Subject: Paper parasol for our dance and festival range

Hello,

We supply dance schools, costume departments and summer festivals, and we need a paper parasol that works on stage and in the street. The ones we can buy are either decorations that tear in a week or umbrellas with a printed cover. We expect to sell 5,000 a year.

Open, it should be at least 1.05 m across, so that it frames the dancer, and under 1.35 m, so that two can pass on a small stage. Shut, it must fit our 950 mm travel trunks and drop, tied up, into stands with 150 mm round holes. It is carried in one hand for a whole act, so keep it under 1 kg.

A dancer opens it with one push of no more than 50 N. It then has to hold itself open until a thumb releases it, with no more than 15 N. There must be nothing to pocket or put down while it is open.

It is used in sun, in a light shower and in a breeze of 4 m/s. Water must not come through, nor in at the top when the parasol leans. It is never left standing outdoors.

We can pay about 35 euros each. The look should be that of a handmade paper parasol, from below as well as from above.

We understand that you work in wood, cane, paper and textiles, with sewing, moulding, routing, turning, steam bending and lacquering in the house, and that you have suppliers for metal pressings, wire parts, plastics, castings, cord and standard hardware.

Regards,
Purchasing, stage and festival goods

**Design reasoning**

**What the breeze and the hand ask for**

At 4 m/s a 1.2 m canopy catches about 13 N. I design for 20 N, which is 5 m/s: 0.6 × 25 × 1.13 m² × a drag factor of 1.2. Sideways, this bends the stick. From above, it presses the canopy down on whatever holds it open. The other loads are the 50 N opening push and the thumb on the release.

**How many ribs**

Paper has to fold into pleats between the ribs, and a pleat is half a bay deep. With 16 ribs the bays are 233 mm wide at the rim and the pleats 116 mm deep, far too much for a bundle of 75 mm radius. With 32 they are 58 mm deep and curl round the shaft. With 48, ribs 6 mm wide with 2.9 mm between them make a bundle 147 mm across at the strut joints, before any paper lies outside it. I choose 32.

Steel rods 3 mm thick would weigh 33 g each, over 1 kg for the set. A bamboo rib of 14.8 cm³ weighs about 10 g.

**A frame that fits the trunk**

Each rib hangs from a top hub and is pushed out by a strut from a runner on the shaft. Ribs 590 mm long from the pivot, sloping 13 degrees, give a span of 1,200 mm. The strut joint sits 230 mm out, with struts of 245 mm. A joint at the rib's middle, with struts to match, would bring the shut runner 130 mm lower. Keeping the same hand room above the handle would then use up the whole 950 mm. As laid out, the stroke is 332 mm and the length 822 mm.

Shut, the joints stay 20 mm outside the pivot circle, so a push on the runner always drives them outward.

**Thirty-two hinges round a small hub**

At the 25 mm pivot radius the ribs are only 4.9 mm apart, so a 6 mm rib does not fit. Its head is thinned to 2.2 mm and swings in a 2.8 mm slot. The hub's teeth are 1.4 mm thick at the root and 2.1 mm at the pivot. With the pivots at 20 mm, the roots would shrink to about 0.4 mm.

The frame has 96 hinges, or 480,000 a year. Separate pins or rivets would eat the price. One nylon cord strings all the ribs to the hub, a second the struts to the runner, and a third joins struts to ribs. The cord is 1.2 mm, in 1.5 mm holes.

**Keeping the paper taut**

A rib with its curve set by heat needs another operation 160,000 times a year. I use straight strips and let the rim lacing and paper bow them by 10 mm as the parasol opens. That bends each tip 24 mm from its free line. With the outer part 6 × 3 mm, the tip force is 3 × 12,000 × 13.5 / 310³ × 24 = 0.4 N. Near the open position the runner moves 333 mm per radian of rib swing, so 32 ribs push it back with 32 × 0.4 × 590 / 333, a little over 20 N. This keeps the canopy tight and the runner down on its catch.

**Holding open, releasing by thumb**

A loose cross-pin would hold the runner, but the dancer would have to pocket it. Instead, a 2 mm stainless spring wire lies in a slot in the shaft. The rising runner presses its ramp in, and the wire then springs out under the runner. The shoulder lies outboard of the wire's arm, so load turns it outward against a fixed pin and cannot release it. Pressing it flush takes 3 × 190,000 × 0.785 × 10.2 / 85³, about 7 N, including 2 degrees of preload. Wire of 3 mm would take five times that.

A bamboo peg through the shaft stops the runner 2 mm above the catch, so the canopy cannot turn inside out.

**The stick**

The pressed catch needs a slot 15 mm deep, which rules out a 12 mm rod. The shaft is a 17.9 mm bamboo rod with 3 mm left behind the deepest pocket. At the handle's mouth, 20 N on the hub gives 20 × 630 / 563 = 22 MPa. If the whole moment reached the peg hole inside the handle, it would be about 36 MPa, still well within bamboo's bending strength of about 100 MPa.

**Paper that sheds water**

One flat sheet cannot follow a cone of bowed ribs. Thirty-two gores can, since each curves one way only. Sixteen are pasted across their ribs and the other sixteen lap over them, so every seam has a rib behind it. Tung oil seals the paper. A separate crown paper closes the gap at the hub, with a loose fold that pays out as the ribs drop, and a wooden cap covers the fold.

**Making 5,000 a year**

- Ribs and struts: routed from bamboo strip in fixtures. Struts keep one plain section.
- Top hub and runner: maple, turned, then slotted by indexing. Moulded hubs would need two tools paid off over a small yearly number.
- Cap (beech), finial and handle (cherry): turned and varnished.
- Shaft: bamboo rod, sawn, slotted and cross-drilled.
- Catch: bent in one plane.
- Pegs: one bamboo size, sawn to length, serves hub, handle and runner stop.
- Paper: formed damp and pasted by hand.
- Bought: cords, thread, a 2 × 12 parallel pin and an elastic loop.

**Order of assembly**

1. String the ribs to the top hub and the struts to the runner.
2. Slide the runner on the shaft. Glue in the stop peg, press in the catch and glue its pin.
3. Glue and peg the top hub, then thread the joint cord and the strut lacing.
4. Latch the frame, draw the ribs to their bow and wind the rim lacing.
5. Paste the lower gores, the upper gores and the crown paper. Crease and oil them.
6. Glue on the cap and finial, then glue and peg the handle. Wind on the loop.

**Check against the brief**

- Span 1.05 to 1.35 m: met, 1.20 m.
- Trunk, 950 mm: met, 822 mm.
- Under 1 kg: met, about 830 g.
- Stand, 150 mm: to be tested. Untied, the straight ribs splay to about 175 mm. The loop should draw them in to about 127 mm.
- Opening with one push: not met, as the dancer must first reach in for the runner (see below). The 50 N limit is to be tested; I estimate 35 N.
- Holding itself open: to be tested. The load turns the catch outward, against its pin.
- Thumb, 15 N: to be tested. I calculate about 7 N at the catch's nose, with the runner lifted off first; lower down the ramp it takes more. The lift takes over 20 N; without it the shoulder's friction comes on top and must be worked out. Past 15 N, the ribs need less bow.
- Nothing to pocket: met. The loop stays wound on the handle.
- Breeze, 4 m/s: to be tested on the pasted canopy. The shaft has margin, and a strut carries about 4 N against a buckling load of 15 N.
- Light shower, also leaning: to be tested.
- Sun, and lasting more than a week: not shown. The oiled paper needs a light and folding test.
- Handmade look, also from below: to be tested on a sample with the buyer.
- 35 euros: not costed. The handwork must be priced before release. The strung hinges, unset ribs, plain struts and single peg size help to keep the price down.

Weak spots still open: the struts have only 0.3 mm of play in their slots, which cutting tolerance and damp can use up. They must be thinned to 2.2 mm, like the rib heads, and would still buckle only at about 10 N. The hub's teeth are thin, and the ribs' pull on them is still to be worked out. Shut, the runner's foot sits about 70 mm above the rib tips, so the dancer must shake the pleats loose and reach in. That isn't one push: the runner's neck must reach past the tips, with the catch moved down to match. The handle has to be turned by eye to line up its peg hole, until both are drilled together.

design.py (build123d, millimetres) builds the pieces and their assembly, and ends with product, the parts list, where each made piece names the folder of its shop programs. Its other words: bodies: what moves as one, the first standing still; joins: how the copies of a body hold; joints: a tree, each at 0 in the pose drawn; after: joints that move first; holds_by: the pair that keeps a setting, or hand, or load; flexible: thin and springy; stops: copies that meet at the end of a range; loops: pins that close a linkage; followers: pushed along until they touch; cables: drawn only; order: each copy with the way it comes from, and how far; show: about six seconds of the product at work; stands: false if it is held, hung or bolted down; mounted: what a wall, door or bench holds; flexes: a piece that bends as the hinge; slings: cloth or cord fast to two bodies; in_place: wound, tied or threaded where it sits; yearly: how many are made in a year; spec: the ratings, loads, sizes and flows of such a product.

FILE: design.py
"""Oil-paper parasol with 32 bamboo ribs, open and upright on its handle."""
from math import atan2, cos, degrees, hypot, radians, sin, sqrt, tan

from build123d import *


RIBS = 32
SLOPE = 13  # of a rib's chord, open
PIVOT_Z, PIVOT_R = 750, 25  # the ribs' pivot ring above the butt, and both rings' radius
CORD_D, CORD_HOLE = 1.2, 1.5
EDGE = 1

# Rib: x runs along its chord from the pivot hole; depths are measured down from its back
RIB_L, RIB_W = 590, 6
RIB_BOW = 10  # a rib is a straight strip, sprung to this bow by the paper in the last 14 mm of the stroke: about 20 N at the runner
TIP_DEPTH, TIP_W, TIP_L = 3, 4, 8
PIVOT_SINK, HEAD_END = 2, 3  # the pivot lies close under the paper, which so moves little at the crown
HEAD_DEPTH, HEAD_W, HEAD_L, NECK_L = 4.5, 2.2, 8, 150  # thinned to fold, and to swing free in the hub's slot when damp
JOINT_X, JOINT_DEPTH, JOINT_SINK = 230, 9, 5.5  # the strut's joint
SWELL_FROM, SWELL_END, WAIST_X = 200, 240, 280  # beyond the waist it is as thin as at the tip
SLIT_SKIN, SLIT_FROM, SLIT_TO = 2, 216, 266

STRUT_L, STRUT_W, STRUT_DEPTH = 245, 2.5, 6
LACE_HOLES = 60, 80, 100, 120

# Canopy: one gore of oiled paper to a bay, and the rim lacing under it; places are along the rib
PAPER_TO = 582
PAPER_T = 0.25
PASTE, PAPER_FROM = 0.07, 5  # it starts under the cap
LAP_LIFT = 0.4  # each gore covers the whole of both its ribs, and every second one is pasted on its neighbours
HEM_L, FLANK_GAP = 8, 0.5  # pasted under, over the edge thread, from rib to rib
RINGS, RING_FROM, RING_STEP, THREAD_D = 12, 455, 11, 0.6
ZIGZAG = 471, 560  # two threads cross each bay between these places
CREASE, CREASE_ANGLE = (15, 350), 140  # toward the crown a bay keeps the valley of its pleat
CROWN_PAPER_D, CROWN_PAPER_T = 72, 0.4  # its brim is the crinkled ring round the cap's foot
PASTED_D, FOLD_D, FOLD_Z, KNEE_D = 40, 52, 14, 56  # pasted on the hub within the first, and loose from there to the gores

# Top hub and runner: z = 0 at their pivot ring
BORE, GLUE_PLAY = 18, 0.1  # the shaft is sanded to its seats; the glue is waterproof
HUB_D, NECK_D, TEETH_H = 54, 30, 5.5
SLOT_W, SLOT_ROOT, SLOT_DEPTH, GROOVE_W = 2.8, 20, 10, 1.5
HUB_NECK, HUB_TOP, HUB_BEVEL, CROWN_H = 24, 7, 3, 15
RUNNER_L, RUNNER_BORE, RUNNER_DISC, RUNNER_CONE, LEAD_IN = 50, 18.8, 9, 20, 2
OVERTRAVEL = 2  # from the catch to the stop peg

CAP_D, CAP_TOP_D, CAP_H, CAP_RIM, CAP_DISH = 65, 60, 19, 2.5, 2.5
CAP_MOUTH_D, CAP_RECESS_D, CAP_RECESS = 59, 56, 12  # room for the crown paper's fold
FINIAL_H, FOOT_D, BULB_D, BULB_Z = 52, 22, 35, 22
SHOULDER_D, SHOULDER_Z, STEM_D, STEM_Z = 32, 29, 23, 33
KNOB_D, KNOB_ROUND, BUTTON_D, BUTTON_H = 21, 4, 10, 1
FINIAL_SOCKET, END_GAP = 20, 1

HANDLE_D, HANDLE_L, HANDLE_SOCKET, BUTT_R, MOUTH_R = 30, 120, 45, 10, 3
PEG_HOLE, PEG_L = 4, 29.5
LOOP_D, LOOP_L, LOOP_TURNS, LOOP_Z = 2, 280, 3, 110  # elastic cord

# Catch: x from the shaft's axis, z = 0 where the runner rests on its shoulder
WIRE_D, WIRE_BEND = 2, 4
CATCH_L, RAMP_L, TAIL_L = 90, 35, 10
LEG_X, ROOT_X, NOSE_X, TAIL_X, LEG_HOLE = -7, 7, 16.5, 3, 1.9
PRELOAD, PRESSED = 2, 4.9  # degrees: bent further out than its pin lets it stand, and pressed flush
CATCH_SLOT_W, CHANNEL_X, STEP_X, STEP_L, POCKET_X, POCKET_L = 2.5, 4, 0, 72, -6, 16
PIN_D, PIN_L, PIN_CHAMFER, PIN_DROP = 2, 12, 0.2, 7  # parallel pin ISO 2338, set in epoxy

PITCH = 360 / RIBS
HALF = radians(PITCH / 2)
EACH = range(1, RIBS + 1)
LOWER, UPPER = EACH[::2], EACH[1::2]  # the gores that lie on the ribs, and those that lap over them
BOW_R = RIB_L**2 / (8 * RIB_BOW) + RIB_BOW / 2


def back(x, depth=0):
    """A point of a rib, so deep under its back."""
    return x, PIVOT_SINK + RIB_BOW - BOW_R + sqrt(BOW_R**2 - (x - RIB_L / 2) ** 2) - depth


def on_rib(x, z):
    """Radius and height in the open parasol of a point of a rib."""
    a = radians(SLOPE)
    return PIVOT_R + x * cos(a) + z * sin(a), PIVOT_Z - x * sin(a) + z * cos(a)


def runner_z(r):
    """Height of the runner's pivot ring when the struts' joints stand at a radius."""
    return PIVOT_Z - sum(sqrt(link**2 - (r - PIVOT_R) ** 2) for link in (hypot(*JOINT), STRUT_L))


JOINT = back(JOINT_X, JOINT_SINK)
JOINT_R, JOINT_Z = on_rib(*JOINT)
RUNNER_Z = runner_z(JOINT_R)
STRUT_RISE = atan2(JOINT_Z - RUNNER_Z, JOINT_R - PIVOT_R)
SHUT_GAP = 2 * (CORD_D + PAPER_T)  # closed, two bends of the joint cord and a pleat lie between two ribs
STROKE = RUNNER_Z - runner_z((RIB_W + SHUT_GAP) / 2 / tan(HALF))
RUNNER_FOOT = TEETH_H - RUNNER_L
CATCH_Z = RUNNER_Z + RUNNER_FOOT
PEG_D = PEG_HOLE - GLUE_PLAY
CAP_Z = PIVOT_Z + CROWN_H - CAP_RECESS
FINIAL_Z = CAP_Z + CAP_H - CAP_DISH
HUB_PEG, HANDLE_PEG = -(HUB_NECK + TEETH_H) / 2, HANDLE_L - HANDLE_SOCKET / 2
PEGS = PIVOT_Z + HUB_PEG, HANDLE_PEG, RUNNER_Z + TEETH_H + OVERTRAVEL + PEG_D / 2  # the third stops the runner
PIN_X = TAIL_X + (WIRE_D + PIN_D) / 2
GROOVE_R = PIVOT_R - CORD_D / 2
SLIT_FLOOR = back(JOINT_X, SLIT_SKIN)[1]
RING_X = [RING_FROM + n * RING_STEP for n in range(RINGS)]

SHAFT_D, SHAFT_Z = BORE - GLUE_PLAY, HANDLE_L - HANDLE_SOCKET + END_GAP
SHAFT_L = FINIAL_Z + FINIAL_SOCKET - END_GAP - SHAFT_Z
SHAFT_CATCH = CATCH_Z - SHAFT_Z
SHAFT_HOLES = [*[(0, z - SHAFT_Z, PEG_HOLE) for z in PEGS], (PIN_X, SHAFT_CATCH - PIN_DROP, PIN_D + GLUE_PLAY)]
CATCH_SLOTS = [(CHANNEL_X, -CATCH_L, 0), (STEP_X, -STEP_L, 0), (POCKET_X, -POCKET_L, WIRE_D)]  # floor, lower and upper end
CATCH_PATH = [(LEG_X, -CATCH_L), (ROOT_X, -CATCH_L), (ROOT_X, -RAMP_L), (NOSE_X, -WIRE_D / 2), (TAIL_X, -WIRE_D / 2), (TAIL_X, -TAIL_L)]

RIB_FLANK = [(-HEAD_END, HEAD_W / 2), (HEAD_L, HEAD_W / 2), (NECK_L, RIB_W / 2), (RIB_L - TIP_L, RIB_W / 2), (RIB_L - TIP_W / 2, TIP_W / 2)]
RIB_BELLY = [(-HEAD_END, HEAD_DEPTH), (SWELL_FROM, JOINT_DEPTH), (SWELL_END, JOINT_DEPTH), (WAIST_X, TIP_DEPTH), (RIB_L, TIP_DEPTH)]
HUB_NECK_SIDE = [(NECK_D / 2 - EDGE, -HUB_NECK), (NECK_D / 2, EDGE - HUB_NECK), (NECK_D / 2, -TEETH_H),
                 (HUB_D / 2 - EDGE, -TEETH_H), (HUB_D / 2, EDGE - TEETH_H)]
HUB_CROWN_SIDE = [(HUB_D / 2, HUB_TOP - HUB_BEVEL), (HUB_D / 2 - HUB_BEVEL, HUB_TOP), (NECK_D / 2, HUB_TOP), (NECK_D / 2, CROWN_H)]
RUNNER_NECK_SIDE = [(NECK_D / 2 - EDGE, RUNNER_FOOT), (NECK_D / 2, RUNNER_FOOT + EDGE), (NECK_D / 2, -RUNNER_CONE), (HUB_D / 2, -RUNNER_DISC)]
RUNNER_TOP_SIDE = [(HUB_D / 2, TEETH_H - EDGE), (HUB_D / 2 - EDGE, TEETH_H)]
RUNNER_INSIDE = [(RUNNER_BORE / 2 + LEAD_IN, TEETH_H), (RUNNER_BORE / 2, TEETH_H - LEAD_IN), (RUNNER_BORE / 2, RUNNER_FOOT)]
UPRIGHT = Align.CENTER, Align.CENTER, Align.MIN


def make_rib():
    """Drawn as it sits. Its fibres run along the back, and it is deepest at the strut's joint."""
    top, belly = [back(-HEAD_END), back(RIB_L)], [back(*spot) for spot in RIB_BELLY]
    with BuildPart() as rib:
        with BuildSketch(Plane.XZ):
            with BuildLine():
                for a, b in (top, *zip(belly, belly[1:])):
                    RadiusArc(a, b, BOW_R)
                Line(top[0], belly[0])
                Line(top[-1], belly[-1])
            make_face()
            with Locations((0, 0), JOINT):
                Circle(CORD_HOLE / 2, mode=Mode.SUBTRACT)
        extrude(amount=RIB_W / 2, both=True)
        with BuildSketch():  # thinned toward the head, and rounded at the tip
            Polygon(*[(x, -y) for x, y in RIB_FLANK], *reversed(RIB_FLANK), align=None)
            with Locations((RIB_FLANK[-1][0], 0)):
                Circle(TIP_W / 2)
        extrude(amount=2 * RIB_BOW, both=True, mode=Mode.INTERSECT)
        with BuildSketch(Plane.XY.offset(SLIT_FLOOR)):  # slit for the strut
            with Locations(((SLIT_FROM + SLIT_TO) / 2, 0)):
                SlotCenterToCenter(SLIT_TO - SLIT_FROM, SLOT_W)
        extrude(amount=-JOINT_DEPTH, mode=Mode.SUBTRACT)
    return rib.part


def make_strut():
    with BuildPart() as strut:
        with BuildSketch(Plane.XZ):
            with Locations((STRUT_L / 2, 0)):
                SlotCenterToCenter(STRUT_L, STRUT_DEPTH)
            with Locations([(x, 0) for x in (0, *LACE_HOLES, STRUT_L)]):
                Circle(CORD_HOLE / 2, mode=Mode.SUBTRACT)
        extrude(amount=STRUT_W / 2, both=True)
    return strut.part


def on_gore(x, side=0, inset=0):
    """A point of a gore's underside, level with x on its ribs: midway, or so far inside the centre of the rib on side +1 or -1."""
    r, z = on_rib(*back(x, -PASTE))
    return Vector(r * cos(HALF), side * (r * sin(HALF) - inset), z - PIVOT_Z)


def gore_arc():
    """The paper's underside midway between two ribs, from crown to hem."""
    return Edge.make_three_point_arc(*[on_gore(x) for x in (PAPER_FROM, RIB_L / 2, PAPER_TO)])


def under_paper(t):
    """The room under a gore, grown by t. The damp paper is brushed down over the rim lacing, which stands out in ridges."""
    arc, inset = gore_arc(), RIB_W / 2 + FLANK_GAP - t
    edge = [on_gore(x, 1, -RIB_W / 2) for x in (PAPER_FROM, RIB_L)]
    with BuildPart() as room:
        with Locations(arc.arc_center):
            Cylinder(arc.radius + t, RIB_L, rotation=(90, 0, 0))
        for here, there in (*zip(RING_X, RING_X), ZIGZAG, reversed(ZIGZAG)):
            a, b = on_gore(here, -1, inset), on_gore(there, 1, inset)
            with BuildSketch(Plane(a, x_dir=(b - a).cross(Axis.Z.direction), z_dir=b - a)):
                Rectangle(THREAD_D + 2 * t, THREAD_D + 2 * t, rotation=45)
            extrude(amount=(b - a).length)
        a, b = (on_gore(x) for x in CREASE)
        with BuildSketch(Plane((a + b) / 2, x_dir=(0, 1, 0), z_dir=b - a)):  # crease
            with Locations((0, t / sin(radians(CREASE_ANGLE / 2)))):
                Triangle(A=CREASE_ANGLE, b=2 * RIB_BOW, c=2 * RIB_BOW, align=(Align.CENTER, Align.MAX), rotation=180)
        extrude(amount=RIB_L / 2, both=True, mode=Mode.SUBTRACT)
        with BuildSketch():  # out to the far flanks of both ribs
            Polygon(*[(p.X, -p.Y) for p in edge], *[(p.X, p.Y) for p in reversed(edge)], align=None)
        extrude(amount=RIB_L / 4, both=True, mode=Mode.INTERSECT)
        split(bisect_by=Plane(arc @ 1, z_dir=-(arc % 1)))
    return room.part


def make_gore():
    rim, way, fold = gore_arc() @ 1, gore_arc() % 1, THREAD_D / 2
    with BuildPart() as gore:
        add(under_paper(PAPER_T))
        add(under_paper(0), mode=Mode.SUBTRACT)
        with BuildSketch(Plane(rim, x_dir=way, z_dir=(0, -1, 0))):  # hem
            with Locations((0, -fold)):
                Circle(fold + PAPER_T)
                Circle(fold, mode=Mode.SUBTRACT)
                Rectangle(HEM_L, HEM_L, align=(Align.MAX, Align.CENTER), mode=Mode.SUBTRACT)
            with Locations((0, -2 * fold)):
                Rectangle(HEM_L, PAPER_T, align=Align.MAX)
        extrude(amount=on_gore(PAPER_TO - HEM_L, 1, RIB_W / 2 + FLANK_GAP).Y, both=True)
    return gore.part


def crown_line():
    """The crown paper's middle (radius, height): pasted on the hub, up and down a loose fold, and pasted on the gores."""
    start, way, off = gore_arc() @ 0, gore_arc() % 0, PASTE + CROWN_PAPER_T / 2
    on_gores = [(d / 2, start.Z + LAP_LIFT + PAPER_T + off + (d / 2 * cos(HALF) - start.X) * way.Z / way.X) for d in (KNEE_D, CROWN_PAPER_D)]
    on_hub = [(NECK_D / 2 + off, CROWN_H - PASTE), (NECK_D / 2 + off, HUB_TOP + off), (PASTED_D / 2, HUB_TOP + off)]
    return [*on_hub, (FOLD_D / 2, FOLD_Z), *on_gores]


def make_crown_paper():
    """Seals the canopy to the hub. Its fold stands under the cap and pays out as the ribs close, with 3 mm to spare."""
    with BuildPart() as paper:
        with BuildSketch(Plane.XZ):
            with BuildLine():
                FilletPolyline(*crown_line(), radius=EDGE)
            trace(line_width=CROWN_PAPER_T)
        revolve(axis=Axis.Z)
    return paper.part


def slotted_hub(outline, way):
    """A turned hub with a groove for its pivot ring and a slot for each rib, open toward way along z."""
    with BuildPart() as hub:
        with BuildSketch(Plane.XZ):
            Polygon(*outline, align=None)
            with Locations((GROOVE_R, 0)):
                Rectangle(HUB_D, GROOVE_W, align=(Align.MIN, Align.CENTER), mode=Mode.SUBTRACT)
        revolve(axis=Axis.Z)
        with BuildSketch(Plane.XY.offset(way * TEETH_H)):
            with PolarLocations(HUB_D / 2, RIBS, PITCH / 2):
                SlotOverall(HUB_D - 2 * SLOT_ROOT, SLOT_W)
        extrude(amount=-way * SLOT_DEPTH, mode=Mode.SUBTRACT)
    return hub.part


def make_top_hub():
    with BuildPart() as hub:
        add(slotted_hub([(BORE / 2, -HUB_NECK), *HUB_NECK_SIDE, *HUB_CROWN_SIDE, (BORE / 2, CROWN_H)], -1))
        with Locations(Plane.XZ.shift_origin((0, 0, HUB_PEG))):
            Cylinder(PEG_HOLE / 2, HUB_D, mode=Mode.SUBTRACT)
    return hub.part


def make_runner():
    return slotted_hub([*RUNNER_NECK_SIDE, *RUNNER_TOP_SIDE, *RUNNER_INSIDE], 1)


def make_cap():
    dish, floor = CAP_TOP_D / 2 - CAP_RIM, CAP_H - CAP_DISH
    with BuildPart() as cap:
        with BuildSketch(Plane.XZ) as section:
            Polygon((BORE / 2, CAP_RECESS), (CAP_RECESS_D / 2, CAP_RECESS), (CAP_MOUTH_D / 2, 0), (CAP_D / 2, 0),
                    (CAP_TOP_D / 2, CAP_H), (dish, CAP_H), (dish - CAP_DISH, floor), (BORE / 2, floor), align=None)
            fillet(section.vertices().group_by(Axis.Y)[-1], EDGE)
        revolve(axis=Axis.Z)
    return cap.part


def make_finial():
    foot, equator, shoulder = (FOOT_D / 2, 0), (BULB_D / 2, BULB_Z), (SHOULDER_D / 2, SHOULDER_Z)
    stem, knob = (STEM_D / 2, STEM_Z), (KNOB_D / 2, FINIAL_H - BUTTON_H)
    with BuildPart() as finial:
        with BuildSketch(Plane.XZ) as section:
            with BuildLine():
                TangentArc(equator, foot, tangent=(0, -1))
                TangentArc(equator, shoulder, tangent=(0, 1))
                Polyline(shoulder, stem, knob, (BUTTON_D / 2 + BUTTON_H, FINIAL_H - BUTTON_H), (BUTTON_D / 2, FINIAL_H),
                         (0, FINIAL_H), (0, FINIAL_SOCKET), (BORE / 2, FINIAL_SOCKET), (BORE / 2, 0), foot)
            make_face()
            for corner in (stem, knob):
                fillet(section.vertices().sort_by_distance(corner)[0], KNOB_ROUND)
        revolve(axis=Axis.Z)
    return finial.part


def make_handle():
    with BuildPart() as handle:
        Cylinder(HANDLE_D / 2, HANDLE_L, align=UPRIGHT)
        fillet(handle.edges().sort_by(Axis.Z)[0], BUTT_R)
        fillet(handle.edges().sort_by(Axis.Z)[-1], MOUTH_R)
        with Locations((0, 0, HANDLE_L)):
            Hole(BORE / 2, HANDLE_SOCKET)
        with Locations(Plane.XZ.shift_origin((0, 0, HANDLE_PEG))):
            Cylinder(PEG_HOLE / 2, 2 * HANDLE_D, mode=Mode.SUBTRACT)
    return handle.part


def make_shaft():
    with BuildPart() as shaft:
        Cylinder(SHAFT_D / 2, SHAFT_L, align=UPRIGHT)
        for floor, low, high in CATCH_SLOTS:
            with BuildSketch(Plane.YZ.offset(floor)):
                with Locations((0, SHAFT_CATCH + (low + high) / 2)):
                    SlotCenterToCenter(high - low, CATCH_SLOT_W, rotation=90)
            extrude(amount=SHAFT_D, mode=Mode.SUBTRACT)
        with Locations(Plane.YZ.shift_origin((0, 0, SHAFT_CATCH - CATCH_L))):  # for the catch's leg
            Cylinder(LEG_HOLE / 2, 2 * SHAFT_D, mode=Mode.SUBTRACT)
        for x, z, d in SHAFT_HOLES:  # for the pegs and the catch pin
            with Locations(Plane.XZ.shift_origin((x, 0, z))):
                Cylinder(d / 2, 2 * SHAFT_D, mode=Mode.SUBTRACT)
    return shaft.part


def make_catch():
    """A spring wire: leg, sunk arm, ramp, square shoulder, and a tail that hooks behind the catch pin.
    The shoulder lies outboard of the arm, so the runner's load turns it out against the pin."""
    with BuildPart() as catch:
        with BuildLine(Plane.XZ):
            FilletPolyline(*CATCH_PATH, radius=WIRE_BEND)
        with BuildSketch(Plane.YZ.offset(LEG_X)):
            with Locations((0, -CATCH_L)):
                Circle(WIRE_D / 2)
        sweep()
    return catch.part


def make_peg():
    with BuildPart() as peg:
        Cylinder(PEG_D / 2, PEG_L)
    return peg.part


def make_catch_pin():
    with BuildPart() as pin:
        Cylinder(PIN_D / 2, PIN_L, align=UPRIGHT)
        chamfer(pin.edges().filter_by(GeomType.CIRCLE), PIN_CHAMFER)
    return pin.part


def make_pivot_ring():
    with BuildPart() as ring:
        Torus(PIVOT_R, CORD_D / 2)
    return ring.part


def make_joint_cord():
    """The stretch of the one joint cord that pins a strut in its rib, with the room of its bend beside each flank."""
    with BuildPart() as cord:
        Cylinder(CORD_D / 2, RIB_W + 2 * CORD_D)
    return cord.part


def make_loop():
    """Keeps the parasol shut: it is slipped up over the bunched rib tips. Meanwhile it is wound round the handle."""
    with BuildPart() as loop:
        with BuildSketch(Plane.XZ):
            with Locations(((HANDLE_D + LOOP_D) / 2, 0)):
                SlotOverall(LOOP_TURNS * LOOP_D, LOOP_D, rotation=90)
        revolve(axis=Axis.Z)
    return loop.part


def around(k, r, z):
    """A point in the plane of rib k."""
    return Vector(r, 0, z).rotate(Axis.Z, PITCH * (k - 0.5))


def across(k):
    return around(k, 1, 0).rotate(Axis.Z, 90)


def closed(d, through):
    return {"d": d, "finish": "#f3eedd fabric", "through": [*through, through[0]]}


def laced(kind, d, r, z):
    """A thread that runs straight from each rib or strut to the next, through their holes at (r, z)."""
    through = []
    for k in EACH:
        a, b = around(k, r, z), around(k + 1, r, z)
        way = (b - a).normalized()
        through += [[f"{kind} {k}", a + way, way], [f"{kind} {k % RIBS + 1}", b - way, way]]
    return closed(d, through)


def hitched(*places, sink=0):
    """A rim thread: under the paper from each rib to the next, at the places in turn, and hitched round every rib."""
    through = []
    for k in EACH:
        here, there = (places[j % len(places)] for j in (k, k + 1))
        a, b = (on_gore(x, side, RIB_W / 2 + EDGE).rotate(Axis.Z, PITCH * k) + (0, 0, PIVOT_Z - sink) for x, side in ((here, -1), (there, 1)))
        way, belly = (b - a).normalized(), around(k, *on_rib(*back(here, TIP_DEPTH + THREAD_D / 2)))
        through += [[f"rib {k}", belly, across(k)], [f"rib {k}", a, way], [f"rib {k % RIBS + 1}", b, way]]
    return closed(THREAD_D, through)


if __name__ == "__main__":
    rib, strut, gore, cord, peg, ring = make_rib(), make_strut(), make_gore(), make_joint_cord(), make_peg(), make_pivot_ring()
    turns = [Rot(0, 0, PITCH * (k - 0.5)) for k in EACH]
    assembly = Compound(children=[
        Pos(0, 0, SHAFT_Z) * make_shaft(),  # Shaft-1
        Location() * make_handle(),  # Handle-1
        Pos(0, 0, LOOP_Z) * make_loop(),  # Loop-1
        Pos(0, 0, PIVOT_Z) * make_top_hub(),  # Top hub-1
        Pos(0, 0, RUNNER_Z) * make_runner(),  # Runner-1
        Pos(0, 0, PIVOT_Z) * make_crown_paper(),  # Crown paper-1
        Pos(0, 0, CAP_Z) * make_cap(),  # Cap-1
        Pos(0, 0, FINIAL_Z) * make_finial(),  # Finial-1
        Pos(0, 0, CATCH_Z) * make_catch(),  # Catch-1
        Pos(PIN_X, PIN_L / 2, CATCH_Z - PIN_DROP) * Rot(90, 0, 0) * make_catch_pin(),  # Catch pin-1
        *[Pos(0, 0, z) * Rot(90, 0, 0) * peg for z in PEGS],  # Peg
        *[Pos(0, 0, z) * ring for z in (PIVOT_Z, RUNNER_Z)],  # Pivot ring
        *[turn * Pos(PIVOT_R, 0, PIVOT_Z) * Rot(0, SLOPE, 0) * rib for turn in turns],  # Rib
        *[turn * Pos(PIVOT_R, 0, RUNNER_Z) * Rot(0, -degrees(STRUT_RISE), 0) * strut for turn in turns],  # Strut
        *[turn * Pos(JOINT_R, 0, JOINT_Z) * Rot(90, 0, 0) * cord for turn in turns],  # Joint cord
        *[Pos(0, 0, PIVOT_Z + LAP_LIFT * (k in UPPER)) * Rot(0, 0, PITCH * k) * gore for k in EACH],  # Gore
    ])

product = {
    "name": "Oil-paper parasol",
    "yearly": 5000,

    "pieces": {
        "Shaft": {"folder": "shaft", "material": "bamboo", "finish": "bamboo"},
        "Handle": {"folder": "handle", "material": "cherry", "finish": "cherry"},
        "Top hub": {"folder": "top_hub", "material": "maple", "finish": "maple"},
        "Runner": {"folder": "runner", "material": "maple", "finish": "maple"},
        "Cap": {"folder": "cap", "material": "beech", "finish": "beech"},
        "Finial": {"folder": "finial", "material": "cherry", "finish": "cherry"},
        "Catch": {"folder": "catch", "material": "stainless spring steel 301", "finish": "stainless steel", "flexible": True},
        "Peg": {"folder": "peg", "material": "bamboo", "finish": "bamboo"},
        "Rib": {"folder": "rib", "material": "bamboo", "finish": "bamboo"},
        "Strut": {"folder": "strut", "material": "bamboo", "finish": "bamboo"},
        "Gore": {"folder": "gore", "material": "fabric", "finish": "#a5cbb0 tung-oiled paper"},
        "Crown paper": {"folder": "crown_paper", "material": "fabric", "finish": "#a5cbb0 tung-oiled paper"},
        "Catch pin": {"bought": f"ISO2338 {PIN_D}x{PIN_L}", "material": "stainless steel 304", "finish": "stainless steel"},
        "Loop": {"bought": f"braided elastic cord loop {LOOP_D} x {LOOP_L}", "material": "rubber", "finish": "#a5cbb0 fabric", "grams": 1},
        "Pivot ring": {"bought": f"braided nylon cord {CORD_D}, knotted", "material": "PA6", "finish": "#f3eedd fabric", "grams": 0.2},
        "Joint cord": {"bought": f"braided nylon cord {CORD_D}", "material": "PA6", "finish": "#f3eedd fabric", "grams": 0.01},
    },
    "bodies": {
        "stick": ["Shaft-1"],
        "runner": ["Runner-1", "Pivot ring-2"],
        "catch": ["Catch-1"],
        **{f"rib {k}": [f"Rib-{k}", f"Gore-{k}", f"Joint cord-{k}"] for k in EACH},
        **{f"strut {k}": [f"Strut-{k}"] for k in EACH},
    },
    "joins": [
        *[[f"{piece}-1", "Shaft-1", "glue"] for piece in ("Handle", "Top hub", "Cap", "Finial")],
        *[[f"Peg-{n}", f"{piece}-1", "glue"] for n, outer in ((1, "Top hub"), (2, "Handle")) for piece in (outer, "Shaft")],
        ["Finial-1", "Cap-1", "glue"], ["Cap-1", "Top hub-1", "glue"], ["Peg-3", "Shaft-1", "glue"],
        ["Catch-1", "Shaft-1", "press"], ["Catch pin-1", "Shaft-1", "glue"],
        ["Pivot ring-1", "Top hub-1", "tie"], ["Pivot ring-2", "Runner-1", "tie"], ["Loop-1", "Handle-1", "tie"],
        *[[f"Gore-{k}", f"Rib-{j}", "glue"] for k in LOWER for j in (k, k + 1)],
        *[[f"Gore-{k}", f"Gore-{j}", "glue"] for k in UPPER for j in (k - 1, k % RIBS + 1)],
        ["Crown paper-1", "Top hub-1", "glue"],
        ["Crown paper-1", "Gore-2", "glue"],
    ],
    "joints": [
        {"name": "runner", "type": "slide", "on": "stick", "moves": "runner", "at": [0, 0, RUNNER_Z], "axis": [0, 0, 1],
         "range": [-STROKE, OVERTRAVEL], "after": {"catch": PRESSED},
         "holds_by": ["Catch-1", "Runner-1"]},  # the catch holds it open against the sprung ribs, the loop shut, and the hand on the way
        {"name": "catch", "type": "hinge", "on": "stick", "moves": "catch", "at": [ROOT_X, 0, CATCH_Z - CATCH_L], "axis": [0, -1, 0],
         "range": [0, PRESSED], "flexes": "Catch-1"},
        *[{"name": f"{kind} {k}", "type": "hinge", "on": on, "moves": f"{kind} {k}", "at": around(k, PIVOT_R, z), "axis": across(k)}
          for kind, on, z in (("rib", "stick", PIVOT_Z), ("strut", "runner", RUNNER_Z)) for k in EACH],
    ],
    "loops": [{"between": [f"strut {k}", f"rib {k}"], "at": around(k, JOINT_R, JOINT_Z), "axis": across(k)} for k in EACH],
    "followers": [{"joint": "catch", "between": ["Catch-1", "Runner-1"], "toward": -1}],  # only the rising runner presses it in, by its ramp; the falling one needs the thumb
    "stops": [{"joint": "runner", "at": OVERTRAVEL, "between": ["Runner-1", "Peg-3"]},
              {"joint": "runner", "at": -STROKE, "between": ["Joint cord-1", "Joint cord-2"]}],  # all ribs bunch on the cord's bends; the pleats curl round the shaft
    "slings": [*[[f"Gore-{k}", f"rib {k}", f"rib {k % RIBS + 1}"] for k in EACH], ["Crown paper-1", "stick", "rib 2"]],
    "cables": [
        laced("rib", CORD_D, JOINT_R, JOINT_Z),
        *[laced("strut", THREAD_D, PIVOT_R + x * cos(STRUT_RISE), RUNNER_Z + x * sin(STRUT_RISE)) for x in LACE_HOLES],
        *[hitched(x) for x in RING_X], hitched(*ZIGZAG), hitched(*reversed(ZIGZAG)),
        hitched(PAPER_TO, sink=THREAD_D / 2),  # in the hem's fold
    ],
    "order": [
        {"put": ["Shaft-1"]},
        {"group": "slider", "steps": [
            {"put": ["Runner-1"]},
            {"put": [f"Strut-{k}" for k in EACH], "from": [0, 0, 1], "travel": 20},
            {"put": ["Pivot ring-2"], "in_place": "threaded"}]},
        {"put": ["@slider"], "from": [0, 0, 1], "travel": 240},
        {"put": ["Peg-3"], "from": [0, 1, 0], "travel": STRUT_L + 2 * PIVOT_R},
        {"put": ["Catch-1"], "from": [1, 0, 0], "travel": 20},
        {"put": ["Catch pin-1"], "from": [0, 1, 0], "travel": 20},
        {"group": "head", "steps": [
            {"put": ["Top hub-1"]},
            {"put": [f"Rib-{k}" for k in EACH], "from": [0, 0, -1], "travel": 20},
            {"put": ["Pivot ring-1"], "in_place": "threaded"}]},
        {"put": ["@head"], "from": [0, 0, 1], "travel": 80},
        {"put": ["Peg-1"], "from": [0, 1, 0], "travel": RIB_L + 2 * PIVOT_R},
        {"put": [f"Joint cord-{k}" for k in EACH], "in_place": "threaded"},
        *[{"put": [f"Gore-{k}"], "from": [0, 0, 1], "travel": 40} for k in (*LOWER, *UPPER)],  # on the ribs as the rim lacing has bowed them
        {"put": ["Crown paper-1"], "from": [0, 0, 1], "travel": 50},  # then the pleats are creased, and all paper gets two coats of tung oil
        {"put": ["Cap-1"], "from": [0, 0, 1], "travel": 50},
        {"put": ["Finial-1"], "from": [0, 0, 1], "travel": 30},
        {"put": ["Handle-1"], "from": [0, 0, -1], "travel": 50},
        {"put": ["Peg-2"], "from": [0, 1, 0], "travel": 32},
        {"put": ["Loop-1"], "in_place": "wound"},
    ],
    "show": [{"move": {"runner": OVERTRAVEL}, "seconds": 0.3}, {"move": {"catch": PRESSED}, "seconds": 0.4},
             {"move": {"runner": -STROKE}, "seconds": 2.4}, {"move": {"catch": 0}, "seconds": 0.3},
             {"move": {"runner": OVERTRAVEL}, "seconds": 2.4}, {"move": {"runner": 0}, "seconds": 0.3}],
    "stands": False,
    "mounted": ["Handle-1"],
    "spec": {"size": [1200, 1200, 820], "grams": 830,
             "work": [{"drive": "runner", "by": "hand", "out": "rib 1", "travel": 73}],
             "loads": [{"joint": "runner", "newtons": 50}, {"on": "Top hub-1", "newtons": 20, "way": [1, 0, 0]}]},  # opening, and a breeze
}
